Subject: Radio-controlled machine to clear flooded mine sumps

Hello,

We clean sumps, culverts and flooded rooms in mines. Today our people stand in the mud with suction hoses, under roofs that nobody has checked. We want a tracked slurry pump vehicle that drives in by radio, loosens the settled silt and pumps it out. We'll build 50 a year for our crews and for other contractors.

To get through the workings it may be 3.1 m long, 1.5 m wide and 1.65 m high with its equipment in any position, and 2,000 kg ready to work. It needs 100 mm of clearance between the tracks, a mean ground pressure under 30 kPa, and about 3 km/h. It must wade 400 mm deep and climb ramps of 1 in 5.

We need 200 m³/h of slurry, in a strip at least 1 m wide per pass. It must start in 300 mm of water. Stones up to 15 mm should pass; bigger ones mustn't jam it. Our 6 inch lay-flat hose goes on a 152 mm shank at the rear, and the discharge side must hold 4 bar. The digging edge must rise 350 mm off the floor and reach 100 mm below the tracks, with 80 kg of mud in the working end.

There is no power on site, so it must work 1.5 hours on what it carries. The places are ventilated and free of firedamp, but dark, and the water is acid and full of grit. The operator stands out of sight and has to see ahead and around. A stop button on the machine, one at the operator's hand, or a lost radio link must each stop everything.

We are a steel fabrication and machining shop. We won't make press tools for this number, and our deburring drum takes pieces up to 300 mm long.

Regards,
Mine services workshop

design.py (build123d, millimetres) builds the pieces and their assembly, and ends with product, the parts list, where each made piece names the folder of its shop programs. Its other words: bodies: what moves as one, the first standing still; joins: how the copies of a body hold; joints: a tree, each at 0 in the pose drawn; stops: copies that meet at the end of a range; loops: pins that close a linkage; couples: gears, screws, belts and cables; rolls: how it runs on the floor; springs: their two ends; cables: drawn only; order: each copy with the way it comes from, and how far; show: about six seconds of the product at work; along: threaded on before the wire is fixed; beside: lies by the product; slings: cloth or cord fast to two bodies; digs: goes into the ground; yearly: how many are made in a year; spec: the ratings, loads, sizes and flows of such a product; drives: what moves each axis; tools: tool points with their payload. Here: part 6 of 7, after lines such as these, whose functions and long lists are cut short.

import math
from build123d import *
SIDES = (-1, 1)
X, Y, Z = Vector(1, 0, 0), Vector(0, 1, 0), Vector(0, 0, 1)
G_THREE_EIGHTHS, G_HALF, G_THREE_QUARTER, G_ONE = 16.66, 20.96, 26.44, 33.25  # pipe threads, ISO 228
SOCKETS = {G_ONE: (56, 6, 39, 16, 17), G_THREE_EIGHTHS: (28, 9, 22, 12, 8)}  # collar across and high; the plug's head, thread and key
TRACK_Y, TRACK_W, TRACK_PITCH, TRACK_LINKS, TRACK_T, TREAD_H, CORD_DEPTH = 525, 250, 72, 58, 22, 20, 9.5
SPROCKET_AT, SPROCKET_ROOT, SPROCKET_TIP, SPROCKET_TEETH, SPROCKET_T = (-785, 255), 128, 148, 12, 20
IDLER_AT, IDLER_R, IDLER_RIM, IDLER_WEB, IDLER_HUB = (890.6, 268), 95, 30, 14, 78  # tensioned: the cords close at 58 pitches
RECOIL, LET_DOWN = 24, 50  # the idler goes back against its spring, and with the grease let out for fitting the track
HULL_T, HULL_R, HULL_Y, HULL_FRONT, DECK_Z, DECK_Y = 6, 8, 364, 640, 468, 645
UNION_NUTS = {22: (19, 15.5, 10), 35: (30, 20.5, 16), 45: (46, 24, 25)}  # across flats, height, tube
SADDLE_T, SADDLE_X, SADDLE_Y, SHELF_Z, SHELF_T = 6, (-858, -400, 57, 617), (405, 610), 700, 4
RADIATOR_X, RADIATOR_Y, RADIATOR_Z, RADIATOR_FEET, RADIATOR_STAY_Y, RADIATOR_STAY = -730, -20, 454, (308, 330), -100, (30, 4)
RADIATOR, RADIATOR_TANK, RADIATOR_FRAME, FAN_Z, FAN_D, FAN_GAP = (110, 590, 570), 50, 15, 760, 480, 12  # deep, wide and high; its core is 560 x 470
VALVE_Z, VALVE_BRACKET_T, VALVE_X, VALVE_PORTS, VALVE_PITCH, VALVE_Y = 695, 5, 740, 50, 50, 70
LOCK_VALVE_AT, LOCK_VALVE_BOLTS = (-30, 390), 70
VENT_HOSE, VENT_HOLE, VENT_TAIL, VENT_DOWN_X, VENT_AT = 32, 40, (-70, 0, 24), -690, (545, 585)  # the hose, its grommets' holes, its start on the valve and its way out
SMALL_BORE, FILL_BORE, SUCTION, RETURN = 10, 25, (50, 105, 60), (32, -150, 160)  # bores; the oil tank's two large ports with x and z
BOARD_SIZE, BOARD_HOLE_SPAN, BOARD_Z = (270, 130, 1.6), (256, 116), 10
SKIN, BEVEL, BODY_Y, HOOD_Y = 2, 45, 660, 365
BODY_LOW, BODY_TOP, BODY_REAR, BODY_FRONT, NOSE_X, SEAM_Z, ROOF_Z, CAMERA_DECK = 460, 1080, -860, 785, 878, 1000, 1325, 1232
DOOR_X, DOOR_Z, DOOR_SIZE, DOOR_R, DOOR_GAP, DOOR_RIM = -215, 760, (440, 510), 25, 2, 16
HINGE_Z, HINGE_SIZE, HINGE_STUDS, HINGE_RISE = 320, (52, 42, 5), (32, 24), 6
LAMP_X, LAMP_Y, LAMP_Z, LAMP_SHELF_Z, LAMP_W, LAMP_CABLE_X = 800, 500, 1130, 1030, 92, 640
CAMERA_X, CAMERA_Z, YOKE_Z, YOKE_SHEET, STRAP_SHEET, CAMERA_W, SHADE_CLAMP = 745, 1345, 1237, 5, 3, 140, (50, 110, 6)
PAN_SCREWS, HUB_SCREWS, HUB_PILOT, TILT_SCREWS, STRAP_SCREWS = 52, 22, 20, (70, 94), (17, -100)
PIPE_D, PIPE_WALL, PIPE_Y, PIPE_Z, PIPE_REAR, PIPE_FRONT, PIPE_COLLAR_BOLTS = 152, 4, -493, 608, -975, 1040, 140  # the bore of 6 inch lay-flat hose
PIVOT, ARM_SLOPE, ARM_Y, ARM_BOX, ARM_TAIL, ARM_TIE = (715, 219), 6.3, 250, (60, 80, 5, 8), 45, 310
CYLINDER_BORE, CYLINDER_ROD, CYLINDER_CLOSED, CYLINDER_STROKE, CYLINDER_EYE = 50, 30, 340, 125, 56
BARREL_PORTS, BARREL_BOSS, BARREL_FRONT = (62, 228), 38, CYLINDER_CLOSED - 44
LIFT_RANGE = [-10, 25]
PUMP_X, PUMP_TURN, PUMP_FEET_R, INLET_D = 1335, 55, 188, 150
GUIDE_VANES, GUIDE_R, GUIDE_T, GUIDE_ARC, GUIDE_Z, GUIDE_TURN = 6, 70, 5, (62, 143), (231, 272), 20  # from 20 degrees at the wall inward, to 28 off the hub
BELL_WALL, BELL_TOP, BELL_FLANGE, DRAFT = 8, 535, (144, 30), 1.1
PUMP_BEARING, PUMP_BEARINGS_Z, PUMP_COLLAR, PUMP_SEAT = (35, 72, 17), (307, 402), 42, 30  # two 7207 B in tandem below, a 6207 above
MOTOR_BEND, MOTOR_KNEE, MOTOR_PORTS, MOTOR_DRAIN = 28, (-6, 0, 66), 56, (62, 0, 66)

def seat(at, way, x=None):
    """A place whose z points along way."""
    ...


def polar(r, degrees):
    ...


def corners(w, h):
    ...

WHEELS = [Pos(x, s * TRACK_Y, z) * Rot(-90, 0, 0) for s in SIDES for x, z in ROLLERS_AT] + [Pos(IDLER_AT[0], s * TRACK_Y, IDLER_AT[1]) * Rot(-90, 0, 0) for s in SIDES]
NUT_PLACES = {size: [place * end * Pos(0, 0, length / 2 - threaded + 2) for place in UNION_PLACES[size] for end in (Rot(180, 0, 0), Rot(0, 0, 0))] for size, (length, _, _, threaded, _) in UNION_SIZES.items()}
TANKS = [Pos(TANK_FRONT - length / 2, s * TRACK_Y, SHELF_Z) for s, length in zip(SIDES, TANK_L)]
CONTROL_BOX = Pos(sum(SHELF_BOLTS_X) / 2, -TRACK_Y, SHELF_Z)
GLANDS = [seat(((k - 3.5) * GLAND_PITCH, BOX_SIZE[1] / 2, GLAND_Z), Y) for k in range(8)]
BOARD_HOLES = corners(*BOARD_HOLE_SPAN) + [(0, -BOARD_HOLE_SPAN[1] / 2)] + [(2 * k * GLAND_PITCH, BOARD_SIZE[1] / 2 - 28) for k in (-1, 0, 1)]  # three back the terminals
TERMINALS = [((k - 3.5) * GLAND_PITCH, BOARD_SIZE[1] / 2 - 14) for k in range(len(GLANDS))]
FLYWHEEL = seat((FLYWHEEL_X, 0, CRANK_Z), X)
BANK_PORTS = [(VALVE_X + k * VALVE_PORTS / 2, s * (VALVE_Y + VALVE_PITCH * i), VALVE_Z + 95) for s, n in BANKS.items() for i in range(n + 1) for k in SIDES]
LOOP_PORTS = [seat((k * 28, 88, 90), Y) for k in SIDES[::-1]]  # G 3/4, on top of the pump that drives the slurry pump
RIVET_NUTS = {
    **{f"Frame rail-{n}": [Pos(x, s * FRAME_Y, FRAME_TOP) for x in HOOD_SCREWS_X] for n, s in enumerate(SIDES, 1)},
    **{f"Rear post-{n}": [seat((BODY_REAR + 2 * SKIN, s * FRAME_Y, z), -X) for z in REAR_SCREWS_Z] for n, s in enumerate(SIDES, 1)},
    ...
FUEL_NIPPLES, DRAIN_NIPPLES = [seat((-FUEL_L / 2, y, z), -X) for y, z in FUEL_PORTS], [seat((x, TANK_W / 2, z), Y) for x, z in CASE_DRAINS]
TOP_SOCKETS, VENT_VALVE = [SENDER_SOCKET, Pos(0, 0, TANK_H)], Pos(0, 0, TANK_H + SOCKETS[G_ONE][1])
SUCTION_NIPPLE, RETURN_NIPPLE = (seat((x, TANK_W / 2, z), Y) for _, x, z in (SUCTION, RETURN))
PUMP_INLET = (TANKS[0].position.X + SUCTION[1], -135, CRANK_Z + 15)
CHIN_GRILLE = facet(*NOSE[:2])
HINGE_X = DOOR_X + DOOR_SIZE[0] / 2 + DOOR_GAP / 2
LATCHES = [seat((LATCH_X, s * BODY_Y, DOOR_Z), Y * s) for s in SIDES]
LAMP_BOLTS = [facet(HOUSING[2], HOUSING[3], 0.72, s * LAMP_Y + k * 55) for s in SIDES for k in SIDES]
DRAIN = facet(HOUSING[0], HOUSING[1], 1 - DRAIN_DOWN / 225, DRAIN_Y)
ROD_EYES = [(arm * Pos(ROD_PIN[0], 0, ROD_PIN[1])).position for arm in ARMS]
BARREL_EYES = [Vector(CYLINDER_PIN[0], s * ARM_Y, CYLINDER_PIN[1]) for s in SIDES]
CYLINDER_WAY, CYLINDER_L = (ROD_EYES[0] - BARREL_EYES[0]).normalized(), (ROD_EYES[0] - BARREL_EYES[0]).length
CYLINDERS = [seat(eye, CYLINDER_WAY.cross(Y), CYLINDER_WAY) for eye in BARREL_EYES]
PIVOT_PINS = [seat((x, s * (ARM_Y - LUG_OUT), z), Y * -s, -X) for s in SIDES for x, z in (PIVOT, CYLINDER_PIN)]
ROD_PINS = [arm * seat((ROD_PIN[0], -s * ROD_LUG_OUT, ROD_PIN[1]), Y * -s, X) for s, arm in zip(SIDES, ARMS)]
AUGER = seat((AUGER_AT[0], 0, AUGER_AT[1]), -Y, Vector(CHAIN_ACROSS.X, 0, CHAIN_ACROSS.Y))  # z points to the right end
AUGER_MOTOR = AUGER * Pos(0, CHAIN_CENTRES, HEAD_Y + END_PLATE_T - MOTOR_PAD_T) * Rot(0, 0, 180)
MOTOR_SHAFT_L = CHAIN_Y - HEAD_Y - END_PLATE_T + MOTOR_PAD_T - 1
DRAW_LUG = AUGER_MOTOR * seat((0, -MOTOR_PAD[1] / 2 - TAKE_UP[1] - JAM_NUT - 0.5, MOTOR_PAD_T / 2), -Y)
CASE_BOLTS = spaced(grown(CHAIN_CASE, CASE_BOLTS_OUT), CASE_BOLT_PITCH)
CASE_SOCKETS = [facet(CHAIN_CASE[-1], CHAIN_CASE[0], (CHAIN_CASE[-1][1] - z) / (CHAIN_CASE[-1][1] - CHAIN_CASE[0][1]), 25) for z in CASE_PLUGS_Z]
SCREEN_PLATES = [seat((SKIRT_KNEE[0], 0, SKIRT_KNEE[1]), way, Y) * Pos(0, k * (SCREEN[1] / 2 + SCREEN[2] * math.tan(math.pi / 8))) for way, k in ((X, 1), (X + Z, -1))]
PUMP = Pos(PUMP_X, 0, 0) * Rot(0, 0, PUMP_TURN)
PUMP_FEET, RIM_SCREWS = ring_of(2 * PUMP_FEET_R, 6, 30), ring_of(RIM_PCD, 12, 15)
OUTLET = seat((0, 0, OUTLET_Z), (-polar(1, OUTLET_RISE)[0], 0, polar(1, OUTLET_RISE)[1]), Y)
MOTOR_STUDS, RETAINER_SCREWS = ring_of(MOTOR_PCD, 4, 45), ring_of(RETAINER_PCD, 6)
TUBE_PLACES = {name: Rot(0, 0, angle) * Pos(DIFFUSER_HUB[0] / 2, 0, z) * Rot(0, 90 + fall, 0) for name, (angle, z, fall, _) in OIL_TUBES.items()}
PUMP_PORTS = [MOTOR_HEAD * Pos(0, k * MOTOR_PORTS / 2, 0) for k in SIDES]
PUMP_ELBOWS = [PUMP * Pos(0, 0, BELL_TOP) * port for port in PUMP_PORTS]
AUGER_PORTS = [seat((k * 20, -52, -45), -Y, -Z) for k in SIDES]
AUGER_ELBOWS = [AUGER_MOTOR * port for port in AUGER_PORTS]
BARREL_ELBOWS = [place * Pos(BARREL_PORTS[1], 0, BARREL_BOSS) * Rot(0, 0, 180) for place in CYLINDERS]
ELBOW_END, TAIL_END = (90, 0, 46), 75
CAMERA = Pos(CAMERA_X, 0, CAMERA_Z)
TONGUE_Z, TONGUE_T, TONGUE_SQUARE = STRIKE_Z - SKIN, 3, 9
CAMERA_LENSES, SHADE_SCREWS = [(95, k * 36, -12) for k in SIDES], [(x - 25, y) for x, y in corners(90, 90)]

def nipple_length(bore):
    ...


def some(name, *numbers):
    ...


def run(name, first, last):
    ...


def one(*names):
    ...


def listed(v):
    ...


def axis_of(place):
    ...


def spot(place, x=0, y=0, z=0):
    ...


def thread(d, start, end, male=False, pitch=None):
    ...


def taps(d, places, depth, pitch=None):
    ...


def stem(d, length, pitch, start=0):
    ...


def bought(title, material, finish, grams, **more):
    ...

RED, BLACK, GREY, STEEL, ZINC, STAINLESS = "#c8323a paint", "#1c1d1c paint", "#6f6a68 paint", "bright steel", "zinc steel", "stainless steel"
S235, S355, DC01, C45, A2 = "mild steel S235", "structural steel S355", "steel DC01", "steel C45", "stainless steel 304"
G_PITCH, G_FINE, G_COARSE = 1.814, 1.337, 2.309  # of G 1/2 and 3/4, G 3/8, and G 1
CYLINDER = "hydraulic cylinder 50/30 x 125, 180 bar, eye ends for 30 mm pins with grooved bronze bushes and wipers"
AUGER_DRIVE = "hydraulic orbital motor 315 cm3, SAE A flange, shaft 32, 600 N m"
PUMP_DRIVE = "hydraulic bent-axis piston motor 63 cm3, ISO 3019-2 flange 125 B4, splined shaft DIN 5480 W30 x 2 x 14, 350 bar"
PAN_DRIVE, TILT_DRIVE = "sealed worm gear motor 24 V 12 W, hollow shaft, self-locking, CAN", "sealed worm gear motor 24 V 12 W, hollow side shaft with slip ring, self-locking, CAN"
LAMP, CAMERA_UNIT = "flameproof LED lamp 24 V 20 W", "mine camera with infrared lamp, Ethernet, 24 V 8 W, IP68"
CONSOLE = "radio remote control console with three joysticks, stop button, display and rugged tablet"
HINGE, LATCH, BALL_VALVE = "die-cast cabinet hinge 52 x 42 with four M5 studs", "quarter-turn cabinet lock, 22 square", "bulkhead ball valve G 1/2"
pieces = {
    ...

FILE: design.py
    "Bilge socket": bought("weld-in socket G 1", S235, BLACK, 110, threads=[thread(G_ONE, (0, 0, -SOCKETS[G_ONE][1]), (0, 0, HULL_T), pitch=G_COARSE)]),
    "Bilge plug": bought("screw plug G 1 with a moulded seal, hexagon socket 17", "steel", ZINC, 135, threads=stem(G_ONE, 16, G_COARSE)),
    "Edge trim": bought("edge trim for 6 mm plate, cut to the hole", "rubber EPDM", "black rubber", 18),
    "Battery terminal": bought("battery pole clamp with boot", "brass", "black rubber", 70),
    "Fuse block": bought("battery pole clamp with fuses 250 A and 15 A, under a cover", "brass", "red plastic", 190),
    "Battery": bought("lead battery 12 V 45 Ah, 238 x 129 x 223", "PP", "black plastic", 13000),
    "Cable gland": bought("cable gland M16 x 1.5", "brass", "nickel", 22, threads=stem(16, 11, 1.5)),
    "Hood socket": bought("keyed panel socket M16, 14 poles, IP67", "brass", "nickel", 24, threads=stem(16, 11, 1.5) + [thread(16, (0, 0, 5), (0, 0, 13), True, 0.75)]),
    "Hood plug": bought("keyed cable plug M16, 14 poles, IP67", "brass", "nickel", 40, threads=[thread(16, (0, 0, -7), (0, 0, 0), pitch=0.75)]),
    "Grommet": bought("rubber grommet 8 x 14 x 2", "rubber EPDM", "black rubber", 1),
    **{name: bought(f"rubber grommet 33 x 40 x {wall}", "rubber NBR", "black rubber", 5) for name, wall in (("Vent grommet", SKIN), ("Shelf grommet", SHELF_T))},
    "Radio": bought("radio receiver with two stop relays that open on a stop or a lost link, CAN, Ethernet video link, 24 V 10 W", "aluminium", GREY, 600),
    "Antenna": bought("puck antenna, M16 stud", "ASA", "black plastic", 120, threads=stem(16, 14, 1.5)),

    "Stop button": bought("emergency stop button 22 mm, 40 mm head, twist release, 2 NC, 24 V 10 A", "PA6", "red plastic", 70, threads=stem(22, 14, 1.5)),
    "Isolator": bought("battery isolator switch 24 V 250 A, with a leading contact for the alternator's field", "PA6", "red plastic", 180, threads=stem(22, 14, 1.5)),
    "Drain valve": bought(BALL_VALVE, A2, STAINLESS, 650, threads=stem(20, 16, 1.5)),
    "Drain lever": bought(BALL_VALVE, A2, STAINLESS, 50),
    "Hinge frame leaf": bought(HINGE, "zinc", BLACK, 45, threads=[thread(5, (HINGE_STUDS[0] / 2, y, 0), (HINGE_STUDS[0] / 2, y, -10), True) for y in (-HINGE_STUDS[1] / 2, HINGE_STUDS[1] / 2)]),
    "Hinge door leaf": bought(HINGE, "zinc", BLACK, 40, threads=[thread(5, (-HINGE_STUDS[0] / 2, y, 0), (-HINGE_STUDS[0] / 2, y, -10), True) for y in (-HINGE_STUDS[1] / 2, HINGE_STUDS[1] / 2)]),
    "Latch body": bought(LATCH, "zinc", BLACK, 110, threads=stem(20, 17, 1.5, SKIN)),
    "Latch spindle": bought(LATCH, "zinc", "chrome", 25, threads=taps(6, [seat((0, 0, TONGUE_Z - TONGUE_T), -Z)], 14)),
    "Lamp body": bought(LAMP, "aluminium", RED, 1400, threads=taps(8, [seat((k * LAMP_W / 2, 0, 0), X * k) for k in SIDES], 16)),
    "Lamp glass": bought(LAMP, "glass", "#a9aeb0 plastic", 90),
    "Pan drive case": bought(PAN_DRIVE, "aluminium", GREY, 900, threads=taps(5, [Pos(*p, 0) for p in corners(PAN_SCREWS, PAN_SCREWS)], 12)),
    "Pan drive hub": bought(PAN_DRIVE, A2, STAINLESS, 300, threads=taps(4, [Pos(*p, YOKE_Z - CAMERA_DECK + SKIN) for p in corners(HUB_SCREWS, HUB_SCREWS)], 10)),
    "Tilt drive case": bought(TILT_DRIVE, "aluminium", GREY, 950, threads=taps(5, [seat((k * TILT_SCREWS[0] / 2, TILT_SCREWS[1], YOKE_Z + YOKE_SHEET - CAMERA_Z), -Z) for k in SIDES], 12)),
    "Tilt drive shaft": bought(TILT_DRIVE, A2, STAINLESS, 180),
    "Camera body": bought(CAMERA_UNIT, A2, "#8b8582 paint", 2600, threads=taps(4, [Pos(*p, 42) for p in SHADE_SCREWS], 10) + taps(8, [seat((0, -CAMERA_W / 2, 0), -Y)], 16)),
    "Camera lens": bought(CAMERA_UNIT, "glass", "#18181c plastic", 6),
    "Camera pivot": bought("shoulder screw ISO 7379 10 x 10, M8", A2, STAINLESS, 20, threads=stem(8, 11, 1.25)),
    "Slurry hose": bought("lay-flat slurry hose DN150, bore 152, cut to 725, woven polyester jacket, NBR lined and covered, 6 bar", "fabric", "#141416 rubber", 1300),  # its material is the jacket's
    "Hose clamp": bought("bolt hose clamp 149-161", "steel", "#c9bb8e steel", 190),
    "Cylinder barrel": bought(CYLINDER, "steel", BLACK, 3900, threads=taps(G_THREE_EIGHTHS, [Pos(BARREL_PORTS[1], 0, BARREL_BOSS)], 12, G_FINE)),
    "Cylinder rod": bought(CYLINDER, "steel, hard chromed", "chrome", 2300),
    "Auger motor case": bought(AUGER_DRIVE, "cast iron", BLACK, 8500, threads=taps(G_HALF, AUGER_PORTS, 14, G_PITCH)),
    "Auger motor shaft": bought(AUGER_DRIVE, "steel", STEEL, 900, threads=taps(8, [Pos(0, 0, MOTOR_SHAFT_L)], 20)),
    "Pump motor case": bought(PUMP_DRIVE, "cast iron", "#24262a paint", 17000, threads=taps(G_THREE_QUARTER, PUMP_PORTS, 14, G_PITCH) + taps(G_THREE_EIGHTHS, [seat(MOTOR_DRAIN, X)], 15, G_FINE)),
    "Pump motor shaft": bought(PUMP_DRIVE, "steel", STEEL, 870),
    **{name: bought(CONSOLE, "PA6", finish, grams) for name, finish, grams in (
        ("Console case", "#1a1c1e plastic", 2100), ("Console face", "#8a8878 plastic", 80), ("Joystick", "black rubber", 120), ("Toggle", "black plastic", 15),
        ("Console screw", STAINLESS, 0.5), ("Console stop", "red plastic", 40), ("Console display", "#a5d4e6 plastic", 20), ("Tablet", "#22242a plastic", 1200), ("Tablet screen", "#2c8fd6 plastic", 100))},
}

# Screws in tapped holes and weld nuts go in with thread locker; the auger's bearing housings, motor plate and motor, and the pump's wear plate, are bedded in sealant.
# Stainless galls on stainless: the cartridge slides into the bell on a PTFE paste, and the thread locker keeps the screws and studs in the bell from seizing.
for name in ("Lock valve bolt", "Bearing bolt", "Bearing screw", "End bolt", "Case bolt", "Plate bolt", "Pad bolt", "Pad washer", "Auger motor bolt", "Impeller bolt", "Pump foot bolt", "Rim screw", "Outlet screw",
             "Motor stud", "Motor nut", "Screen screw", "Draw bolt", "Draw nut"):
    pieces[name].update(material=A2, finish=STAINLESS)  # these stand in the slurry
for name in ("Grille screw", "Seam screw"):
    pieces[name].update(finish=RED)

NAMES = {-1: "right", 1: "left"}
WHEEL_NAMES = [f"{NAMES[s]} {name}" for s in SIDES for name in ("roller 1", "roller 2", "roller 3", "roller 4", "top roller")] + ["right idler", "left idler"]
WHEEL_COPIES, WHEEL_AXLES = run("Roller", 1, 10) + run("Idler", 1, 2), run("Wheel axle", 1, 10) + run("Idler axle", 1, 2)
WHEEL_SIDES = [1] * 5 + [2] * 5 + [1, 2]
BOTH = ((1, -1), (2, 1))  # number of the copy, side
pair = lambda name, n: some(name, 2 * n - 1, 2 * n)
wheel_rings = lambda ring, k: pair(f"Wheel bearing {ring}", k) if k <= 10 else pair(f"Idler bearing {ring}", k - 10)
END_PLATES, WINGS = one("End plate right", "End plate left"), one("Suction wing right", "Suction wing left")
HEAD_WELDMENT = one("Auger hood", "Trough", "Scraper", "Head deck", "Arm tie") + END_PLATES + WINGS + [c for name in ("Trough side", "Head wing", "Lift arm", "Pivot boss") for c in run(name, 1, 2)] + run("Rod lug", 1, 4)
FLIGHTS = run("Flight left hand", 1, 3) + run("Flight right hand", 1, 3)  # left-handed on the right: as the auger's underside sweeps back, both carry to the middle

bodies = {
    "chassis": ["Hull floor-1"],
    **{f"{NAMES[s]} sprocket": some("Travel drive hub", n) + some("Track sprocket", n) + run("Sprocket screw", 8 * n - 7, 8 * n) for n, s in BOTH},
    **{f"{NAMES[s]} yoke": pair("Yoke arm", n) + pair("Yoke guide", n) + some("Yoke head", n) + some("Idler axle", n) + wheel_rings("inner", 10 + n) + pair("Seal sleeve", 10 + n) + pair("Axle bolt", 10 + n) for n, s in BOTH},
    **{name: [wheel] + wheel_rings("outer", k) + pair("Wheel seal", k) for k, (name, wheel) in enumerate(zip(WHEEL_NAMES, WHEEL_COPIES), 1)},
    "head": HEAD_WELDMENT + one("Motor plate", "Motor pad", "Bearing cap", "Auger motor case", "Roller chain", "Chain case", "Case gasket", "Rating plate", "Wear plate", "Bowl foot", "Bowl shell", "Bowl rim", "Casing gasket", "Pump bell",
                                "Bearing cartridge", "Nose O-ring", "Bearing spacer", "Seal seat", "Pump bearing outer", "Pump motor case", "Slot filler", "Circlip", "Case flange",
                                "Foot gasket", "Bowl liner", "Outlet gasket", "Outlet flange", "Cartridge retainer", "Oil seal", "Diffuser plate", "Diffuser hub", "Drain tube", "Level tube", "Draw lug", "Pad O-ring",
                                "Drain hose tail")
    + [c for name, count in (("Bush", 4), ("Rod pin", 2), ("Auger bearing housing", 2), ("Auger seal", 2), ("Auger bearing outer", 2), ("Bearing bolt", 4), ("Auger motor bolt", 2), ("Case seal", 2), ("Bowl rib", 6),
                             ("Wiper", 4), ("Bearing screw", 4), ("Plate bolt", 2), ("Pad bolt", 4), ("Pad washer", 4), ("Case bolt", len(CASE_BOLTS)), ("Guide vane", GUIDE_VANES), ("Outlet screw", 6), ("Retainer screw", 6),
                             ("Pump foot bolt", 6), ("Rim screw", 12), ("Motor stud", 4), ("Motor nut", 4), ("Hose elbow", 2), ("Large hose elbow", 2), ("Cartridge O-ring", 2), ("Thrust bearing outer", 2),
                             ("Oil plug", 2), ("Screen plate", 2), ("Screen nut", 4), ("Screen screw", 4), ("Draw bolt", 2), ("Draw nut", 2)) for c in run(name, 1, count)]
    + run("Keeper", 5, 6) + run("Keeper bolt", 9, 12) + run("Grease nipple", 5, 7) + run("Drain socket", 2, 3) + run("Drain plug", 2, 3) + run("Hose clamp", 3, 4) + ["Hose shank-3"],
    **{f"{NAMES[s]} barrel": some("Cylinder barrel", n) + some("Cylinder elbow", n) for n, s in BOTH},
    **{f"{NAMES[s]} rod": some("Cylinder rod", n) for n, s in BOTH},
    "auger": one("Auger tube", "Drive stub", "Idle stub", "Auger sprocket") + FLIGHTS + some("End washer", 1, 3) + some("End bolt", 1, 3)
    + [c for name in ("Paddle", "Auger bearing inner") for c in run(name, 1, 2)],
    "auger motor": ["Auger motor shaft-1", "Sprocket key-1", "Motor sprocket-1", "End washer-2", "End bolt-2"],
    "impeller": one("Pump shaft", "Seal head", "Impeller", "Impeller washer", "Impeller bolt", "Coupling", "Coupling key", "Pump motor shaft", "Pump bearing inner", "Impeller key", "Impeller shim") + run("Thrust bearing inner", 1, 2),
    "camera yoke": one("Pan drive hub", "Camera yoke", "Camera strap", "Tilt drive case") + run("Yoke screw", 1, 4) + run("Strap screw", 1, 2) + run("Tilt screw", 1, 2),
    "camera": one("Tilt drive shaft", "Camera body", "Sunshade", "Camera pivot", "Shade clamp") + run("Camera lens", 1, 2) + run("Shade screw", 1, 2) + run("Shade clamp screw", 1, 2),
    **{f"{NAMES[s]} door": some("Door", n) + pair("Hinge door leaf", n) + some("Hinge nut", *(8 * n - k for k in (7, 6, 3, 2))) + some("Latch body", n) + some("Panel nut", n) for n, s in BOTH},
    **{f"{NAMES[s]} latch": some("Latch spindle", n) + some("Latch tongue", n) + some("Tongue screw", n) for n, s in BOTH},
    "drain lever": ["Drain lever-1"],
}


def joined(how, first, *others):
    return [[first, other, how] for group in others for other in ([group] if isinstance(group, str) else group)]


HULL_SIDES, BANDS, PANELS, HOOD_SIDES, CHEEKS = (one(f"{name} right", f"{name} left") for name in ("Hull side", "Housing band", "Housing panel", "Hood side", "Nose cheek"))
POSTS = lambda n: some("Rear post", n) + some("Middle post", n) + some("Front post", n)
TANK_SHELLS, TANK_SIDES = one("Oil tank shell", "Tank shell"), [one("Oil tank back", "Oil tank side"), run("Tank side", 1, 2)]
TUBE_COPIES = one("Drain tube", "Level tube")
UNION_COPIES = run("Small union", 1, 3) + run("Medium union", 1, 2) + run("Large union", 1, 2)
NUT_COPIES = run("Small union nut", 1, 6) + run("Medium union nut", 1, 4) + run("Large union nut", 1, 4)  # inside and outside by turns
SADDLES = lambda n: run("Saddle", 4 * n - 3, 4 * n)

# Welds are MAG fillets on plate and tube, TIG on the skins and on stainless steel; battery trays and all grilles but the front one are spot-welded.
# The corners of chain case, control box, lid and doors are welded shut; they are drawn open as they leave the brake
joins = joined("weld", "Hull floor-1", HULL_SIDES, run("Hinge lug", 1, 4), run("Front rib", 1, 2), run("Tow eye", 1, 2), UNION_COPIES, one("Valve bracket", "Bilge socket"))
joins += joined("weld", HULL_SIDES[1], "Earth stud-1") + joined("snap", "Saddle-3", "Edge trim-1") + joined("snap", "Saddle-4", "Edge trim-2") + joined("snap", BANDS[1], "Vent grommet-1")
joins += joined("snap", "Shelf-2", "Shelf grommet-1")
RIVETED = [(tube, place) for tube, places in RIVET_NUTS.items() for place in places]
joins += [[tube, f"Rivet nut-{k}", "crimp"] for k, (tube, _) in enumerate(RIVETED, 1)]  # the collar that folds behind the wall is left off
for n, s in BOTH:
    joins += joined("weld", HULL_SIDES[n - 1], run("Cross tube", 1, 2), f"Front stub-{n}", f"Drive sleeve-{n}", "Radiator bearer-1", run("Front rib", 1, 2), POSTS(n), SADDLES(n))
    joins += joined("weld", f"Cross tube-{n}", pair("Mount pad", n))
    joins += joined("weld", f"Inner track plate-{n}", run("Cross tube", 1, 2), f"Front stub-{n}", f"Drive sleeve-{n}", f"Reaction plate-{n}")
    joins += joined("weld", f"Outer track plate-{n}", run("Cross tube", 1, 2), f"Reaction plate-{n}", run("Cover post", 8 * n - 7, 8 * n))
    joins += joined("weld", f"Frame rail-{n}", POSTS(n), one("Rear tie", "Front tie")) + joined("weld", f"Shelf-{n}", SADDLES(n), f"Housing stay-{n}", run("Shelf nut", 8 * n - 7, 8 * n))
    joins += joined("weld", f"Yoke head-{n}", pair("Yoke arm", n)) + [[arm, guide, "weld"] for arm, guide in zip(pair("Yoke arm", n), pair("Yoke guide", n))]
    joins += joined("weld", *TANK_SIDES[n - 1]) + joined("weld", TANK_SHELLS[n - 1], TANK_SIDES[n - 1], f"Fill coupling-{n}")
    joins += joined("weld", PANELS[n - 1], BANDS[n - 1], f"Door strike-{n}") + joined("snap", BANDS[n - 1], f"Grommet-{n}") + joined("glue", f"Door strike-{n}", f"Door pad-{n}")
    joins += joined("weld", HOOD_SIDES[n - 1], "Hood roof-1", f"Step facet-{n}", f"Side grille-{n}") + joined("weld", "Hood roof-1", f"Step facet-{n}")
    joins += joined("weld", f"Lift arm-{n}", f"Pivot boss-{n}", pair("Rod lug", n), f"Trough side-{n}", "Arm tie-1", "Auger hood-1") + joined("press", f"Pivot boss-{n}", pair("Bush", n), pair("Wiper", n))
    joins += joined("weld", f"Trough side-{n}", one("Auger hood", "Trough", "Head deck"), f"Head wing-{n}") + joined("weld", "Auger hood-1", END_PLATES[n - 1], f"Head wing-{n}")
    joins += joined("weld", WINGS[n - 1], one("Auger hood", "Trough"), f"Lift arm-{n}", f"Trough side-{n}")
    joins += joined("press", f"Auger bearing housing-{n}", f"Auger seal-{n}", f"Auger bearing outer-{n}")  # the outer rings are a push fit, and the left one may slide
    joins += joined("glue", f"Battery bar-{n}", f"Battery pad-{n}") + joined("clamp", f"Battery-{n}", (run("Battery terminal", 1, 3) + ["Fuse block-1"])[2 * n - 2:2 * n])
for k, wheel in enumerate(WHEEL_COPIES, 1):
    joins += joined("press", wheel, wheel_rings("outer", k), pair("Wheel seal", k)) + joined("press", WHEEL_AXLES[k - 1], wheel_rings("inner", k))
joins += joined("weld", "Nose front-1", CHEEKS, "Chin grille-1") + joined("weld", "Hood roof-1", "Strip grille-1", run("Weld stud", 7, 8)) + joined("weld", "Shelf-2", run("Battery tray", 1, 2))
joins += joined("weld", "Valve bracket-1", run("Valve nut", 1, 8)) + joined("weld", "Oil tank side-1", one("Suction nipple", "Return nipple", "Return diffuser", "Tank baffle", "Drain socket"), run("Tank nipple", 1, 3))
joins += joined("weld", "Oil tank shell-1", "Breather-1", run("Gauge nut", 1, 2), run("Weld stud", 1, 6)) + joined("weld", "Tank shell-1", run("Sender socket", 1, 2), run("Tank nipple", 4, 6))
joins += joined("weld", "Through pipe-1", "Pipe collar-1", run("Hose shank", 1, 2)) + joined("weld", "Auger hood-1", one("Trough", "Head deck", "Scraper"), run("Screen nut", 1, 4))
joins += joined("weld", "Scraper-1", END_PLATES, "Trough-1") + joined("weld", *run("Screen plate", 1, 2))
joins += joined("weld", "Motor plate-1", one("Slot filler", "Draw lug")) + joined("weld", "Chain case-1", "Case flange-1", run("Drain socket", 2, 3)) + joined("snap", "Auger bearing housing-1", "Circlip-1")
joins += joined("weld", "Auger tube-1", FLIGHTS, run("Paddle", 1, 2), one("Drive stub", "Idle stub")) + joined("weld", "Outlet flange-1", "Hose shank-3")
joins += joined("weld", "Bowl shell-1", one("Bowl foot", "Bowl rim"), run("Bowl rib", 1, 6), run("Guide vane", 1, GUIDE_VANES)) + joined("glue", "Bowl shell-1", "Bowl liner-1")
joins += joined("weld", "Diffuser plate-1", "Diffuser hub-1", run("Guide vane", 1, GUIDE_VANES)) + [[tube, end, "weld"] for tube in TUBE_COPIES for end in one("Diffuser hub", "Bowl shell")]
joins += joined("press", "Drive stub-1", "Auger bearing inner-1") + joined("press", "Idle stub-1", "Auger bearing inner-2")
joins += joined("press", "Pump shaft-1", run("Thrust bearing inner", 1, 2), one("Pump bearing inner", "Seal head", "Coupling"))  # the seal's head grips by its rubber bellows
joins += joined("press", "Bearing cartridge-1", run("Thrust bearing outer", 1, 2), one("Pump bearing outer", "Seal seat", "Oil seal"))  # the rings are a push fit, the seat sits in a rubber cup
joins += joined("press", "Control box-1", run("Standoff", 1, len(BOARD_HOLES)), run("Clinch nut", 1, 4))
joins += joined("weld", "Tail pipe-1", one("Exhaust bellows", "Pipe hanger")) + joined("tie", "Tail pipe-1", "Pipe lagging-1") + joined("clamp", "Silencer-1", "Exhaust bellows-1")
joins += joined("weld", "Rear panel-1", "Air duct-1") + joined("glue", "Air duct-1", "Duct seal-1")
joins += joined("press", "Air cleaner-1", "Rain cap-1")  # the cap is sold with a band clip
joins += joined("glue", "Housing band right-1", "Gauge pane-1") + joined("glue", "Chain case-1", "Rating plate-1") + joined("glue", "Control lid-1", "Lid gasket-1")
joins += joined("press", "Slurry hose-1", run("Hose shank", 2, 3)) + joined("clamp", "Slurry hose-1", run("Hose clamp", 1, 4))  # the hose is pushed on by hand, and only the clamps hold it


def hinge(name, on, moves, at, axis, span=None, **more):
    return {"name": name, "type": "hinge", "on": on, "moves": moves, "at": listed(at), "axis": listed(axis), **({"range": span} if span else {}), **more}


joints = [
    *[hinge(f"{NAMES[s]} track", "chassis", f"{NAMES[s]} sprocket", (SPROCKET_AT[0], s * TRACK_Y, SPROCKET_AT[1]), Y) for s in SIDES],
    *[{"name": f"{NAMES[s]} recoil", "type": "slide", "on": "chassis", "moves": f"{NAMES[s]} yoke", "at": [IDLER_AT[0], s * TRACK_Y, IDLER_AT[1]], "axis": [1, 0, 0], "range": [-RECOIL, 0]} for s in SIDES],
    *[hinge(name, name.replace("idler", "yoke") if "idler" in name else "chassis", name, place.position, Y) for name, place in zip(WHEEL_NAMES, WHEELS)],
    hinge("lift", "chassis", "head", (PIVOT[0], 0, PIVOT[1]), -Y, LIFT_RANGE),
    *[hinge(f"{NAMES[s]} cylinder", "chassis", f"{NAMES[s]} barrel", eye, -Y) for s, eye in zip(SIDES, BARREL_EYES)],
    *[{"name": f"{NAMES[s]} stroke", "type": "slide", "on": f"{NAMES[s]} barrel", "moves": f"{NAMES[s]} rod", "at": listed(eye), "axis": listed(CYLINDER_WAY),
       "range": [round(CYLINDER_CLOSED - CYLINDER_L, 1), round(CYLINDER_CLOSED + CYLINDER_STROKE - CYLINDER_L, 1)]} for s, eye in zip(SIDES, ROD_EYES)],
    hinge("auger", "head", "auger", AUGER.position, Y),
    hinge("auger motor", "head", "auger motor", AUGER_MOTOR.position, Y),
    hinge("pump", "head", "impeller", (PUMP_X, 0, PUMP_BEARINGS_Z[0]), -Z),
    hinge("pan", "chassis", "camera yoke", (CAMERA_X, 0, CAMERA_DECK), Z, [-175, 175]),
    hinge("tilt", "camera yoke", "camera", CAMERA.position, -Y, [-45, 60]),
    *[hinge(f"{NAMES[s]} door", "chassis", f"{NAMES[s]} door", (HINGE_X, s * (BODY_Y + HINGE_RISE), DOOR_Z), Z * -s, [0, 180], after={f"{NAMES[s]} latch": 90}) for s in SIDES],
    *[hinge(f"{NAMES[s]} latch", f"{NAMES[s]} door", f"{NAMES[s]} latch", place.position, Y * s, [0, 90], holds_by=[f"Latch spindle-{n}", f"Latch body-{n}"]) for (n, s), place in zip(BOTH, LATCHES)],
    hinge("drain", "chassis", "drain lever", spot(DRAIN, 103, 28, 44), Plane(DRAIN).y_dir, [-90, 0], holds_by=["Drain lever-1", "Drain valve-1"]),
]


def put(what, way=None, travel=None, **more):
    step = {"put": [what] if isinstance(what, str) else what, **more}
    return {**step, "from": listed(way), "travel": travel} if way is not None else step


def via(what, *moves):
    return put(what, path=[listed(move) for move in moves])


def group(name, *steps):
    return {"group": name, "steps": [step for entry in steps for step in (entry if isinstance(entry, list) else [entry])]}


def each(copies, way, travel):
    return [put(copy, way, travel) for copy in copies]


def wheel_group(k):
    ends = list(zip((2 * k - 1, 2 * k), (Y, -Y)))
    return group(f"wheel {k}", put(WHEEL_COPIES[k - 1]), put(WHEEL_AXLES[k - 1], Y, 150), [put([inner, outer], way, 50) for inner, outer, way in zip(wheel_rings("inner", k), wheel_rings("outer", k), (Y, -Y))],
                 [put(f"{name}-{i}", way, 40) for name in ("Seal sleeve", "Wheel seal") for i, way in ends])


def chassis_steps():
    steps = [put("Hull floor-1"), put(run("Hinge lug", 1, 4), X, 200), put(run("Front rib", 1, 2), Y, 800), put("Bilge socket-1", -Z, 30), put(UNION_COPIES, X, 200), put(run("Tow eye", 1, 2), -X, 100),
             group("valve bracket", put("Valve bracket-1"), put(run("Valve nut", 1, 8), -Z, 20)), put("@valve bracket", Z, 400)]
    steps += [put(side, Y * s, 100) for side, s in zip(HULL_SIDES, SIDES)] + [put(run("Cross tube", 1, 2), Y, 1300), put(run("Mount pad", 1, 4) + ["Radiator bearer-1"], Z, 400)]
    for n, s in BOTH:
        steps += [put([f"Front stub-{n}", f"Drive sleeve-{n}"], Y * s, 320), *each([f"Inner track plate-{n}", f"Reaction plate-{n}", f"Outer track plate-{n}"], Y * s, 320),
                  put(run("Cover post", 8 * n - 7, 8 * n), Y * s, 100), put(SADDLES(n), Z, 300), put(POSTS(n), Z, 700),
                  group(f"shelf {n}", put(f"Shelf-{n}"), put(run("Shelf nut", 8 * n - 7, 8 * n), -Z, 20)), put(f"@shelf {n}", Y * s, 300), put(f"Housing stay-{n}", Z, 400), put(f"Frame rail-{n}", Z, 100)]
    steps += [put(one("Rear tie", "Front tie"), Z, 100), put(run("Battery tray", 1, 2), Z, 100), put("Shelf grommet-1", Z, 50), put("Bilge plug-1", -Z, 40), put(run("Edge trim", 1, 2), -X, 100),
              *each(one("Earth stud", "Earth lug", "Earth nut"), -Y, 100)]
    for n, s in BOTH:
        steps += [group(f"prop {n}", put(f"Prop pin-{n}"), put(f"Keeper-{6 + n}", -X, 40)), put(f"@prop {n}", Y * s, 110), put(pair("Keeper bolt", 6 + n), Y * s, 60)]
    return steps + [put([f"Rivet nut-{k}" for k, (_, place) in enumerate(RIVETED, 1) if axis_of(place).dot(way) > 0.99], way, 60) for way in (Z, -Z, -X, Y, -Y)]


def running_gear_steps():
    steps = [wheel_group(k) for k in range(1, 13)]
    for n, s in BOTH:
        rollers = range(5 * n - 4, 5 * n + 1)
        outer, inner = ((lambda k: 2 * k), (lambda k: 2 * k - 1))[::-s]
        steps += [put([f"@wheel {k}"], -Z, 320) for k in rollers] + [put(run("Axle shim", 10 * n - 9, 10 * n), -Z, 320)]
        steps += [put(some("Axle bolt", *map(outer, rollers)), Y * s, 120), put(some("Axle bolt", *map(inner, rollers[:4])), Y * -s, 60), via(f"Axle bolt-{inner(rollers[4])}", Y * -s * 40, Z * -320)]
        steps += [group(f"yoke {n}", put(f"Yoke head-{n}"), [put(f"{name}-{i}", way, 40) for name in ("Yoke arm", "Yoke guide") for i, way in ((2 * n - 1, -Y), (2 * n, Y))]),
                  group(f"recoil {n}", put(f"Grease tensioner-{n}"), each([f"Recoil spring-{n}", f"@yoke {n}", f"Recoil nut-{n}"], X, 400)),  # the spring is closed in a press, and the nut keeps it so
                  put(f"@recoil {n}", X, 620), via(pair("Tensioner bolt", n), X * -40, Z * 130, Y * s * 320),
                  put(f"@wheel {10 + n}", X, 250), put(f"Axle bolt-{outer(10 + n)}", Y * s, 120), put(f"Axle bolt-{inner(10 + n)}", Y * -s, 60),
                  group(f"drive {n}", put([f"Travel drive case-{n}", f"Travel drive hub-{n}"]), put(f"Drive O-ring-{n}", Y * -s, 200)), put(f"@drive {n}", Y * s, 420),
                  via(run("Drive bolt", 8 * n - 7, 8 * n), Y * -s * 200, X * 250, Z * 1100), put(f"Track sprocket-{n}", Y * s, 200), put(run("Sprocket screw", 8 * n - 7, 8 * n), Y * s, 200),
                  put(f"Rubber track-{n}", in_place="wound"),  # the endless track is levered on from the side with the tensioner let down
                  put(f"Track cover {NAMES[s]}-1", Y * s, 60), put(run("Cover bolt", 8 * n - 7, 8 * n), Y * s, 60)]
    return steps


def tank_groups():
    return [group("oil tank side", put("Oil tank side-1"), put(one("Suction nipple", "Return nipple", "Drain socket") + run("Tank nipple", 1, 3), Y, 60), put(one("Return diffuser", "Tank baffle"), -Y, 250)),
            group("tank 1", put("Oil tank shell-1"), put(run("Gauge nut", 1, 2), -X, 30), put("Oil tank back-1", -Y, 150), put("@oil tank side", Y, 250), put(["Fill coupling-1"] + run("Weld stud", 1, 6), -X, 100),
                  put("Breather-1", Z, 40), put("Level gauge-1", X, 60), put(run("Gauge screw", 1, 2), X, 60), put("Drain plug-1", Y, 40), each(one("Tank gasket", "Tank cover"), -X, 80), put(run("Stud nut", 1, 6), -X, 80)),
            group("tank 2", put("Tank shell-1"), put("Tank side-1", -Y, 150), put("Tank side-2", Y, 150), put(run("Tank nipple", 4, 6) + ["Fill coupling-2"], -X, 100), put(run("Sender socket", 1, 2), Z, 40),
                  put(one("Fuel sender", "Vent valve"), Z, 340))]


def power_steps():
    steps = [via(NUT_COPIES[::2], X * -200, Z * 900), put(NUT_COPIES[1::2], X, 100),  # each comes on its hose
             put(run("Engine mount", 1, 4), Z, 800), group("engine", put(one("Diesel engine", "Silencer")), put("Oil pumps-1", X, 100), put(run("Flywheel bolt", 1, 6), X, 400)),
             via("@engine", Z * 60, X * -150, Z * 900), *[via(some("Engine bolt", n, n + 2), Z * 35, X * 70, Z * 335, Y * s * 600) for n, s in BOTH],
             via("Radiator-1", X * -28, Z * 700), put(run("Radiator bolt", 1, 4), Z, 700), put("Radiator stay-1", -X, 200), via("Stay bolt-1", Z * -30, X * -100), put("Stay bolt-2", Z, 100),
             via("Return filter-1", Y * 20, Z * 400), put(run("Filter bolt", 1, 2), Y, 150), put("Air cleaner-1", Z, 100), put(run("Tie bolt", 1, 2), Z, 300),
             put(one("Drive valve bank", "Work valve bank"), Z, 500), put(run("Valve bolt", 1, 8), Z, 500), put(run("Hose tail", 1, len(BANK_PORTS)) + run("Large hose tail", 1, 2), Z, 500),
             put("Lock valve-1", X, 400), put(run("Lock valve bolt", 1, 2), X, 400), put(run("Battery", 1, 2), Z, 450),
             group("control box", put("Control box-1"), put(run("Standoff", 1, len(BOARD_HOLES)), -Z, 30), put(run("Clinch nut", 1, 2), X, 20), put(run("Clinch nut", 3, 4), -X, 20),
                   put(run("Cable gland", 1, 7) + ["Hood socket-1"], Y, 40), put(run("Gland nut", 1, 8), -Y, 30), put("Control board-1", Z, 100), put(run("Board screw", 1, len(BOARD_HOLES)), Z, 100),
                   put("Hood plug-1", Y, 60)),  # with its lead it is plugged in last, through the right door
             put("@control box", -Y, 300), put(run("Box seal", 1, 4), Z, 450), put(run("Shelf bolt", 1, 4), Z, 450), group("lid", put("Control lid-1"), put("Lid gasket-1", -Z, 50)), put("@lid", Z, 400),
             put(run("Lid screw", 1, 2), -X, 60), put(run("Lid screw", 3, 4), X, 60), *tank_groups()]
    for n, s in BOTH:
        steps += [put(f"@tank {n}", Y * s, 350), put(run("Tank bolt", 4 * n - 3, 4 * n), Z, 450),
                  put(pair("Battery rod", n), Z, 450), group(f"bar {n}", put(f"Battery bar-{n}"), put(f"Battery pad-{n}", -Z, 20)), put(f"@bar {n}", Z, 250), put(pair("Battery nut", n), Z, 250)]
    return steps + [put(run("Battery terminal", 1, 3) + ["Fuse block-1"], Z, 200)]


def head_steps():
    auger_way, port_way = Plane(AUGER), axis_of(AUGER_ELBOWS[0])
    steps = [group(f"arm {n}", put(f"Lift arm-{n}"), put(f"Pivot boss-{n}", Y, 100), put(pair("Rod lug", n), Z, 100)) for n in (1, 2)]
    steps += [group("auger", put("Auger tube-1"), put("Paddle-1", -auger_way.y_dir, 100), put("Paddle-2", auger_way.y_dir, 100), each(FLIGHTS[:3], -Y, 600), each(FLIGHTS[3:], Y, 600),
                    put("Drive stub-1", -Y, 60), put("Idle stub-1", Y, 60)),
              group("screen", put("Screen plate-1"), put("Screen plate-2", -Z, 60)),
              group("motor plate", put("Motor plate-1"), put(one("Slot filler", "Draw lug"), Y, 40)), group("pad", put("Motor pad-1"), put("Pad O-ring-1", -Y, 20)),
              group("auger motor", put(one("Auger motor case", "Auger motor shaft")), put("Sprocket key-1", -auger_way.x_dir, 80)),
              group("chain case", put("Chain case-1"), put("Case flange-1", Y, 40), put("Rating plate-1", Z, 40), [put(run(name, 2, 3), axis_of(CASE_SOCKETS[0]), 40) for name in ("Drain socket", "Drain plug")])]
    steps += [group(f"cup {n}", put(f"Auger bearing housing-{n}"), put(f"Auger seal-{n}", Y * -s, 50)) for n, s in BOTH]
    steps += [group(
        "head", put("Auger hood-1"), put(run("Screen nut", 1, 4), -X, 60), put("Scraper-1", -Z, 30), put("End plate right-1", -Y, 50), put("End plate left-1", Y, 50), put("Trough-1", -X, 100), put("Head deck-1", -X, 450),
        each(run("Trough side", 1, 2), -X, 500), each(WINGS, (-1, 0, 0.5), 300), put("@arm 1", (-1, 0, 0.2), 500), put("Arm tie-1", Z, 300), put("@arm 2", (-1, 0, 0.2), 600), put(run("Head wing", 1, 2), Z, 150),
        [put(some(name, n, n + 2), Y * s, 60) for name in ("Bush", "Wiper") for n, s in BOTH],
        put("@screen", X, 250), [put(pair("Screen screw", n), axis_of(plate), 300) for n, plate in enumerate(SCREEN_PLATES, 1)],
        via("@auger", Y * -15, X * 300), put("@motor plate", -Y, 100), put(run("Case seal", 1, 2), -Y, 60), put(run("Plate bolt", 1, 2), -Y, 60),
        [put(what, Y * s, 150) for n, s in BOTH for what in (f"@cup {n}", [f"Auger bearing inner-{n}", f"Auger bearing outer-{n}"])], put(run("Bearing screw", 1, 4), -Y, 100),
        each(one("Circlip", "Auger sprocket", "End washer", "End bolt"), -Y, 80), each(["End washer-3", "End bolt-3", "Bearing cap-1"], Y, 60), put(run("Bearing bolt", 1, 4) + ["Grease nipple-7"], Y, 60),
        put("@pad", Y, 100), put(run("Pad washer", 1, 4), Y, 100), put(run("Pad bolt", 1, 4), Y, 100), put(run("Draw nut", 1, 2), Y, 100), put(run("Draw bolt", 1, 2), axis_of(DRAW_LUG), 100),
        put("@auger motor", Y, 100), [via(f"Auger motor bolt-{n}", Y * 35, auger_way.x_dir * -s * 60, Z * 300) for n, s in BOTH], put(run("Hose elbow", 1, 2), port_way, 60),
        each(["Motor sprocket-1", "End washer-2", "End bolt-2"], -Y, 80),
        put("Roller chain-1", in_place="wound"),  # it goes on with the motor's sprocket while the pad is slid in
        each(["Case gasket-1", "@chain case"], -Y, 100), put(run("Case bolt", 1, len(CASE_BOLTS)), -Y, 100)), put("@head", X, 400)]
    steps += [group(f"pin {k}", put(name), put(f"Keeper-{k}", Plane(place).x_dir, 40), put(f"Grease nipple-{k}", axis_of(place), 20))
              for k, (name, place) in enumerate(zip(run("Pivot pin", 1, 4) + run("Rod pin", 1, 2), PIVOT_PINS + ROD_PINS), 1)]
    for n, s in BOTH:
        steps += [put(f"@pin {2 * n - 1}", Y * -s, 110), via([f"Cylinder barrel-{n}", f"Cylinder rod-{n}"], (60, 0, 160), Y * s * 500), put(f"@pin {2 * n}", Y * -s, 102), put(f"@pin {4 + n}", Y * -s, 110),
                  via(run("Keeper bolt", 4 * n - 3, 4 * n) + pair("Keeper bolt", 4 + n), Y * -s * 40, X * 200, Z * 1200), put(f"Cylinder elbow-{n}", axis_of(BARREL_ELBOWS[0]), 60)]
    return steps


def pump_steps():
    key_way, outlet_way, tube_ways = Plane(PUMP).x_dir, axis_of(PUMP * OUTLET), [axis_of(PUMP * place) for place in TUBE_PLACES.values()]
    outward = lambda p, share: (spot(PUMP, *p) - PUMP.position) * share
    return [
        group("diffuser", put("Diffuser plate-1"), put("Diffuser hub-1", Z, 30), put(run("Guide vane", 1, GUIDE_VANES), Z, 100)),
        group("bowl", put("Bowl foot-1"), put("Bowl shell-1", Z, 150), put(run("Bowl rib", 1, 6), Z, 150), put("Bowl rim-1", Z, 50), put("@diffuser", Z, 80),
              [put(tube, way, 160) for tube, way in zip(TUBE_COPIES, tube_ways)], put("Bowl liner-1", -Z, 100)),
        group("outlet", put("Outlet flange-1"), put("Hose shank-3", outlet_way, 30)),
        group("rotor", put("Pump shaft-1"), [put([f"Thrust bearing inner-{k}", f"Thrust bearing outer-{k}"], -Z, 190) for k in (2, 1)], put(one("Pump bearing inner", "Pump bearing outer"), Z, 100),
              put("Coupling key-1", key_way, 60), put("Coupling-1", Z, 80)),
        group("cartridge", put("Bearing cartridge-1"), put("Seal seat-1", -Z, 40), put("Oil seal-1", Z, 250), each(["Cartridge O-ring-2", "Cartridge O-ring-1", "Nose O-ring-1"], -Z, 280),
              put("@rotor", Z, 380), put("Bearing spacer-1", Z, 150), each(one("Seal head", "Impeller shim"), -Z, 120), put("Impeller key-1", key_way, 80)),
        group("pump motor", put(one("Pump motor case", "Pump motor shaft")), put(run("Large hose elbow", 1, 2), axis_of(PUMP_ELBOWS[0]), 60), put("Drain hose tail-1", key_way, 60)),
        group("pump", put("Pump bell-1"), put("@cartridge", Z, 420), put("Cartridge retainer-1", Z, 60), put(run("Retainer screw", 1, 6), Z, 60),
              each(["Casing gasket-1", "@bowl"], -Z, 180), [via(f"Rim screw-{k}", Z * 45, outward(p, 0.9), Z * 400) for k, p in enumerate(RIM_SCREWS, 1)],
              each(one("Impeller", "Impeller washer", "Impeller bolt"), -Z, 120), [put(f"Oil plug-{k}", way, 60) for k, way in enumerate(tube_ways, 1)],
              put(run("Motor stud", 1, 4), Z, 100), put("@pump motor", Z, 150), [via(f"Motor nut-{k}", Z * 17, outward(p, 3)) for k, p in enumerate(MOTOR_STUDS, 1)],
              each(["Outlet gasket-1", "@outlet"], outlet_way, 60), put(run("Outlet screw", 1, 6), outlet_way, 130)),
        *each(["Wear plate-1", "Foot gasket-1", "@pump"], Z, 1300), *[via(f"Pump foot bolt-{k}", Z * 85, outward(p, 0.4), Z * 1200) for k, p in enumerate(PUMP_FEET, 1)],
        *each(run("Hose clamp", 1, 2), X, 110), *each(run("Hose clamp", 3, 4), outlet_way, 90),
        put("Slurry hose-1", in_place="threaded")]  # the limp hose is bent and pushed over its two shanks


def housing_group(n, s):
    out, slope = Y * s, axis_of(LAMP_BOLTS[0])
    door_nuts, frame_nuts = (some("Hinge nut", *(8 * n - k for k in ks)) for ks in ((7, 6, 3, 2), (5, 4, 1, 0)))
    own = [put("Gauge pane-1", -X, 60), put("Stop button-1", -X, 80)] if s < 0 else [put(one("Drain valve", "Drain lever"), axis_of(DRAIN), 60), put("Panel nut-3", -axis_of(DRAIN), 40), put(one("Isolator", "Vent grommet"), -X, 80)]
    return [group(f"door {n}", put(f"Door-{n}"), [put([f"Hinge frame leaf-{k}", f"Hinge door leaf-{k}"], out, 40) for k in (2 * n - 1, 2 * n)], put(door_nuts, -out, 40),
                  put([f"Latch body-{n}", f"Latch spindle-{n}"], out, 60), put(f"Panel nut-{n}", -out, 40)),
            group(f"lamp {n}", put(f"Lamp shelf-{n}"), put(f"Lamp strap-{n}", Z, 150), put(f"Lamp bolt-{n}", Z, 150), put(f"Lamp nut-{n}", -Z, 40),
                  put([f"Lamp body-{n}", f"Lamp glass-{n}"], Z, 120), put(f"Lamp bolt-{2 * n + 1}", -Y, 60), put(f"Lamp bolt-{2 * n + 2}", Y, 60)),
            group(f"housing {n}", put(BANDS[n - 1]), put(PANELS[n - 1], out, 100), put(f"Door strike-{n}", -out, 350), put(f"Door pad-{n}", out, 40), own, put(f"Switch nut-{n}", X, 80), put(f"Grommet-{n}", Z, 30),
                  put(f"@door {n}", out, 60), put(frame_nuts, -out, 350), each([f"Latch tongue-{n}", f"Tongue screw-{n}"], -out, 350),
                  put(f"@lamp {n}", slope, 150), put(pair("Lamp shelf bolt", n), slope, 40), put(pair("Lamp shelf nut", n), -slope, 40)),
            put(f"@housing {n}", out, 400), put(run("Housing screw", 3 * n - 2, 3 * n), -X, 100), put(pair("Housing screw", 3 + n), X, 100)]

def body_steps():
    chin = -axis_of(CHIN_GRILLE)
    steps = [group("nose", put("Nose front-1"), [put(cheek, Y * s, 100) for cheek, s in zip(CHEEKS, SIDES)], put("Chin grille-1", chin, 300), put("Front grille-1", -X, 300),
                   put(run("Grille screw", 1, 6), X, 30), put(run("Grille nut", 1, 6) + run("Seam strap", 1, 2), -X, 300), put(run("Seam screw", 1, 2), X, 30)), put("@nose", X, 1200)]
    steps += [put(pair("Cheek screw", n), Y * -s, 50) for n, s in BOTH]
    steps += [group("tail pipe", put("Tail pipe-1"), put("Pipe lagging-1", X, 160), put("Exhaust bellows-1", X, 40), put("Pipe hanger-1", -Y, 40)), put("@tail pipe", -X, 450), via(run("Hanger bolt", 1, 2), Z * -30, X * -100),
              group("rear panel", put("Rear panel-1"), each(one("Air duct", "Duct seal"), X, 40)), put("@rear panel", -X, 150)]
    steps += [step for n, s in BOTH for step in housing_group(n, s)]
    steps += [group("pipe", put("Through pipe-1"), each(one("Pipe collar", "Hose shank"), -X, 150), put("Hose shank-2", X, 50)), put("@pipe", -X, 2100), put(run("Collar bolt", 1, 4), -X, 200),
              group("tilt drive", put("Camera yoke-1"), put(one("Tilt drive case", "Tilt drive shaft"), Z, 50), put(run("Tilt screw", 1, 2), -Z, 40)),
              group("camera", put(["Camera body-1"] + run("Camera lens", 1, 2)), each(one("Sunshade", "Shade clamp"), Z, 50), put(run("Shade screw", 1, 2) + run("Shade clamp screw", 1, 2), Z, 40))]
    sides = [step for n, s in BOTH for step in (put(HOOD_SIDES[n - 1], Y * s, 100), put(f"Step facet-{n}", (0.5, s * 0.7, 0.5), 100))]
    grilles = [put("Strip grille-1", -X, 100)] + [put(f"Side grille-{n}", Y * -s, 100) for n, s in BOTH]
    return steps + [
        group("hood", put("Hood roof-1"), sides, grilles, put("Antenna-1", Z, 50), put(["Antenna nut-1"] + run("Weld stud", 7, 8), -Z, 350), put("Radio-1", -Z, 300), put(run("Stud nut", 7, 8), -Z, 300),
              put(one("Pan drive case", "Pan drive hub"), -Z, 300), put(run("Pan screw", 1, 4), Z, 150), put("@tilt drive", Z, 150), put(run("Yoke screw", 1, 4), Z, 200),
              put("@camera", -Y, 500), put("Camera strap-1", -Y, 400), put(run("Strap screw", 1, 2), Z, 200), put("Camera pivot-1", -Y, 400)),
        put("@hood", Z, 450), put(run("Hood screw", 1, 14), Z, 400), put(run("Seam screw", 3, 4), X, 30), put("Rain cap-1", Z, 100)]


CONSOLE_COPIES = one("Console case", "Console face", "Console stop", "Console display", "Tablet", "Tablet screen") + run("Joystick", 1, 3) + run("Toggle", 1, 6) + run("Console screw", 1, 6)


def lead(d, *way, finish="black rubber"):
    """A hose or cable through corners that are rounded to three diameters; a name among them changes the body that carries it."""
    on, points = "chassis", []
    for entry in way:
        if isinstance(entry, str):
            on = entry
        else:
            points.append((on, Vector(entry)))
    ways = [(b[1] - a[1]).normalized() for a, b in zip(points, points[1:])]
    room = [(b[1] - a[1]).length for a, b in zip(points, points[1:])]
    wanted = [0] + [3.15 * d * math.tan(math.radians(a.get_angle(b)) / 2) for a, b in zip(ways, ways[1:])] + [0]
    through = [(*points[0], ways[0])]
    for k in range(1, len(points) - 1):
        reach = wanted[k] * min(1, room[k - 1] / (wanted[k - 1] + wanted[k]), room[k] / (wanted[k] + wanted[k + 1]))
        for at, heading in ((points[k][1] - ways[k - 1] * reach, ways[k - 1]), (points[k][1] + ways[k] * reach, ways[k])):
            if (at - through[-1][1]).length > d / 2 and (at - points[-1][1]).length > d / 2:
                through.append((points[k][0], at, heading))
    return {"d": d, "finish": finish, "through": [[body, listed(at), listed(heading)] for body, at, heading in through + [(*points[-1], ways[-1])]]}


def from_bank(section, k, down_to):
    """Up from a valve section's port A (0) or B (1), over the coils and down behind the ribs."""
    x, y, z = BANK_PORTS[2 * section + k]
    return [(x, y, z + TAIL_END), (x, y, 970 + 40 * k), (512 - 38 * k, y, 970 + 40 * k), (512 - 38 * k, y, down_to)]


def union_ends(size, k):
    """Inside the hull, and outside."""
    return [spot(place, z=UNION_NUTS[size][1]) for place in NUT_PLACES[size][2 * k:2 * k + 2]]


def from_box(k, aside=0):
    """From a terminal of the control board out through gland k."""
    x, y, z = spot(CONTROL_BOX * GLANDS[k], aside)
    pad = spot(CONTROL_BOX, TERMINALS[k][0] + aside, TERMINALS[k][1], BOARD_Z + BOARD_SIZE[2])
    return [pad, (pad.X, pad.Y, z), (x, y - 16, z), (x, y + 55 + 9 * k, z)]


def to_oil_tank(k):
    end = spot(TANKS[0] * DRAIN_NIPPLES[k], z=nipple_length(SMALL_BORE))
    return [(end.X, -300, end.Z), end]


def to_fuel_tank(k):
    """From inboard, behind the tank."""
    end = spot(TANKS[1] * FUEL_NIPPLES[k], z=nipple_length(SMALL_BORE))
    return [(-47, 345, end.Z), (-47, end.Y, end.Z), end]


def hoses():
    runs, (drive_x, drive_z), valve = [], SPROCKET_AT, HULL_FRONT + 60
    for k in (0, 1):
        z = 178 + 26 * k
        runs += [lead(20, *from_bank(3, k, z), (-450, -220, z), (-620, -312, 235 + 40 * k), (drive_x + 45, -312, 235 + 40 * k)),  # right travel drive
                 lead(20, *from_bank(2, k, z), (340, -170, z), (-450, 220, z), (-620, 312, 235 + 40 * k), (drive_x + 45, 312, 235 + 40 * k))]  # left travel drive
        inner, outer = union_ends(22, k)
        port = (LOCK_VALVE_AT[0] - 12 - 18 * k, 385 - 30 * k)
        runs += [lead(14, *from_bank(1, k, inner.Z), inner), lead(14, outer, (760, outer.Y, outer.Z), (760, *port), (valve, *port))]  # lock valve
        for s, cylinder, elbow in zip(SIDES, CYLINDERS, BARREL_ELBOWS):  # lift cylinders
            end, bend = (spot(cylinder, BARREL_PORTS[0], 0, BARREL_BOSS), spot(cylinder, BARREL_PORTS[0], 0, 86)) if k == 0 else (spot(elbow, *ELBOW_END), spot(elbow * Pos(*ELBOW_END), 45))
            y, z = LOCK_VALVE_AT[0] + s * (48 - 33 * k), 425 - 12 * k
            runs.append(lead(14, (valve, y, z), (770 + 60 * k, y, z), (bend.X, s * 130, bend.Z), f"{NAMES[s]} barrel", bend, end))
        (inner, outer), end, z = union_ends(35, k), AUGER_ELBOWS[k] * Pos(*ELBOW_END), 278 - 30 * k
        runs += [lead(20, *from_bank(5, k, inner.Z)[:3], (512 - 38 * k, inner.Y, inner.Z), inner),  # auger motor
                 lead(20, outer, outer + X * 90, "head", (910, 40, outer.Z + 60), (1080, -120, z + 10), (1290, -240, z), (1460, -310 - 12 * k, z), spot(end, 72), end.position)]
        (inner, outer), end, z, tail = union_ends(45, k), PUMP_ELBOWS[k] * Pos(*ELBOW_END), 302 - 38 * k, spot(FLYWHEEL * LOOP_PORTS[1 - k], z=TAIL_END)
        loop = [spot(PUMP, 225, 10, 312), spot(PUMP, 240, -28, 490), spot(end, 60)] if k == 0 else [spot(PUMP, 305, 28, 335), spot(PUMP, 348, 28, 520), spot(end, 135)]
        runs += [lead(32, tail, (tail.X, tail.Y, 830 - 20 * k), (476 - 36 * k, inner.Y, 830 - 20 * k), (476 - 36 * k, inner.Y, inner.Z), inner),  # the closed loop to the slurry pump's motor
                 lead(32, outer, outer + X * 90, "head", (950, 165, outer.Z + 75), (1180, 185, z), (1320, 218 + 14 * k, z), *loop, end.position)]
    (px, by, bz), (tx, _, _) = BANK_PORTS[:2]
    top, cooler, (drain_in, drain_out), vent = bz + TAIL_END, RADIATOR_X + RADIATOR[0] / 2, union_ends(22, 2), spot(TANKS[1] * VENT_VALVE, *VENT_TAIL)
    suction, back = (spot(TANKS[0] * place, z=nipple_length(port[0])) for place, port in ((SUCTION_NIPPLE, SUCTION), (RETURN_NIPPLE, RETURN)))
    return runs + [
        lead(64, suction, (*PUMP_INLET[:2], suction.Z), PUMP_INLET),
        lead(20, (490, 20, 606), (490, 20, 970), (px, -by, 970), (px, -by, top)), lead(20, (545, -20, 606), (545, -20, 945), (px, by, 945), (px, by, top)),  # pressure
        lead(12, (570, 30, 606), (570, 30, 760), (620, -by, 760), (VALVE_X - 55, -by, 760)), lead(12, *[(VALVE_X, s * (VALVE_Y - VALVE_PITCH / 2), 760) for s in SIDES]),  # load signal
        lead(25, (tx, by, top), (tx, by, 1012), (440, by, 1012), (300, -328, 948), (115, -328, 948)), lead(25, (tx, -by, top), (tx, -by, 1012), (380, -by, 1012), (260, -270, 948), (115, -270, 948)),  # return
        lead(20, (340, -50, 628), (340, -50, 860), (240, -299, 948), (115, -299, 948)),  # loop flushing
        lead(46, (5, -290, 948), (-490, -290, 948), (-600, -248, 1000), (cooler, -248, 1000)),  # filter to cooler
        lead(46, (cooler, -245, 478), (-560, -245, 478), (-400, -305, 545), (back.X, -255, 555), (back.X, -214, back.Z), back),  # cooler to tank
        # Case drains go straight to the tank: pump motor, load-sensing pump, and the travel drives in a row.
        lead(10, "head", *[spot(PUMP, MOTOR_DRAIN[0] + TAIL_END + x, 0, BELL_TOP + MOTOR_DRAIN[2] - 85 + z) for z, x in (polar(85, 15 * k) for k in range(7))], spot(PUMP, 215, 30, 400),
             (1340, 190, 345), (1060, 110, 345), (900, 60, 285), "chassis", drain_out + X * 90, drain_out),
        lead(10, drain_in, (548, drain_in.Y, drain_in.Z), (548, -300, 300), (240, -345, 660), (-35, -250, 680), *to_oil_tank(1)),
        lead(10, (480, -40, 606), (480, -40, 800), (150, -160, 870), (-35, -200, 870), *to_oil_tank(2)),
        lead(10, (drive_x - 20, 312, drive_z + 45), (drive_x - 20, 312, 360), (drive_x - 20, -312, 360), (drive_x - 20, -312, drive_z + 45)),
        lead(10, (drive_x + 20, -312, drive_z + 45), (drive_x + 20, -312, 360), (-500, -345, 400), (-35, -345, 480), *to_oil_tank(0)),
        lead(32, (-455, 93, 915), (-455, 93, 1016), (-600, 160, 1002), (cooler, 160, 1002)), lead(32, (cooler, 100, 480), (-512, 100, 490)),  # coolant
        lead(56, (345, 55, 1156), (225, 55, 1156), (125, 200, 900), (5, 200, 900)),  # air
        # Fuel and spill cross over the flywheel housing, clear of manifold and turbocharger; the tank breathes and overflows low behind the left housing, away from tail pipe and isolator.
        lead(10, (-100, -185, 760), (-100, -232, 760), (105, -170, 765), (105, 315, 765), (-47, 315, to_fuel_tank(1)[0][2]), *to_fuel_tank(1)[1:]),
        lead(10, (-140, -185, 760), (-140, -252, 760), (120, -186, 782), (120, 335, 782), (-47, 335, to_fuel_tank(2)[0][2]), *to_fuel_tank(2)[1:]),
        lead(VENT_HOSE, vent, vent - X * 100, (-100, VENT_AT[0], vent.Z), (VENT_DOWN_X, VENT_AT[0], vent.Z), (VENT_DOWN_X, *VENT_AT), (BODY_REAR - 30, *VENT_AT)),
        lead(10, spot(DRAIN, z=-16), spot(DRAIN, z=-75), (660, -PIPE_Y, PIPE_Z), (-5, -PIPE_Y, PIPE_Z), (-47, 345, 640), *to_fuel_tank(0))]  # fuel drain
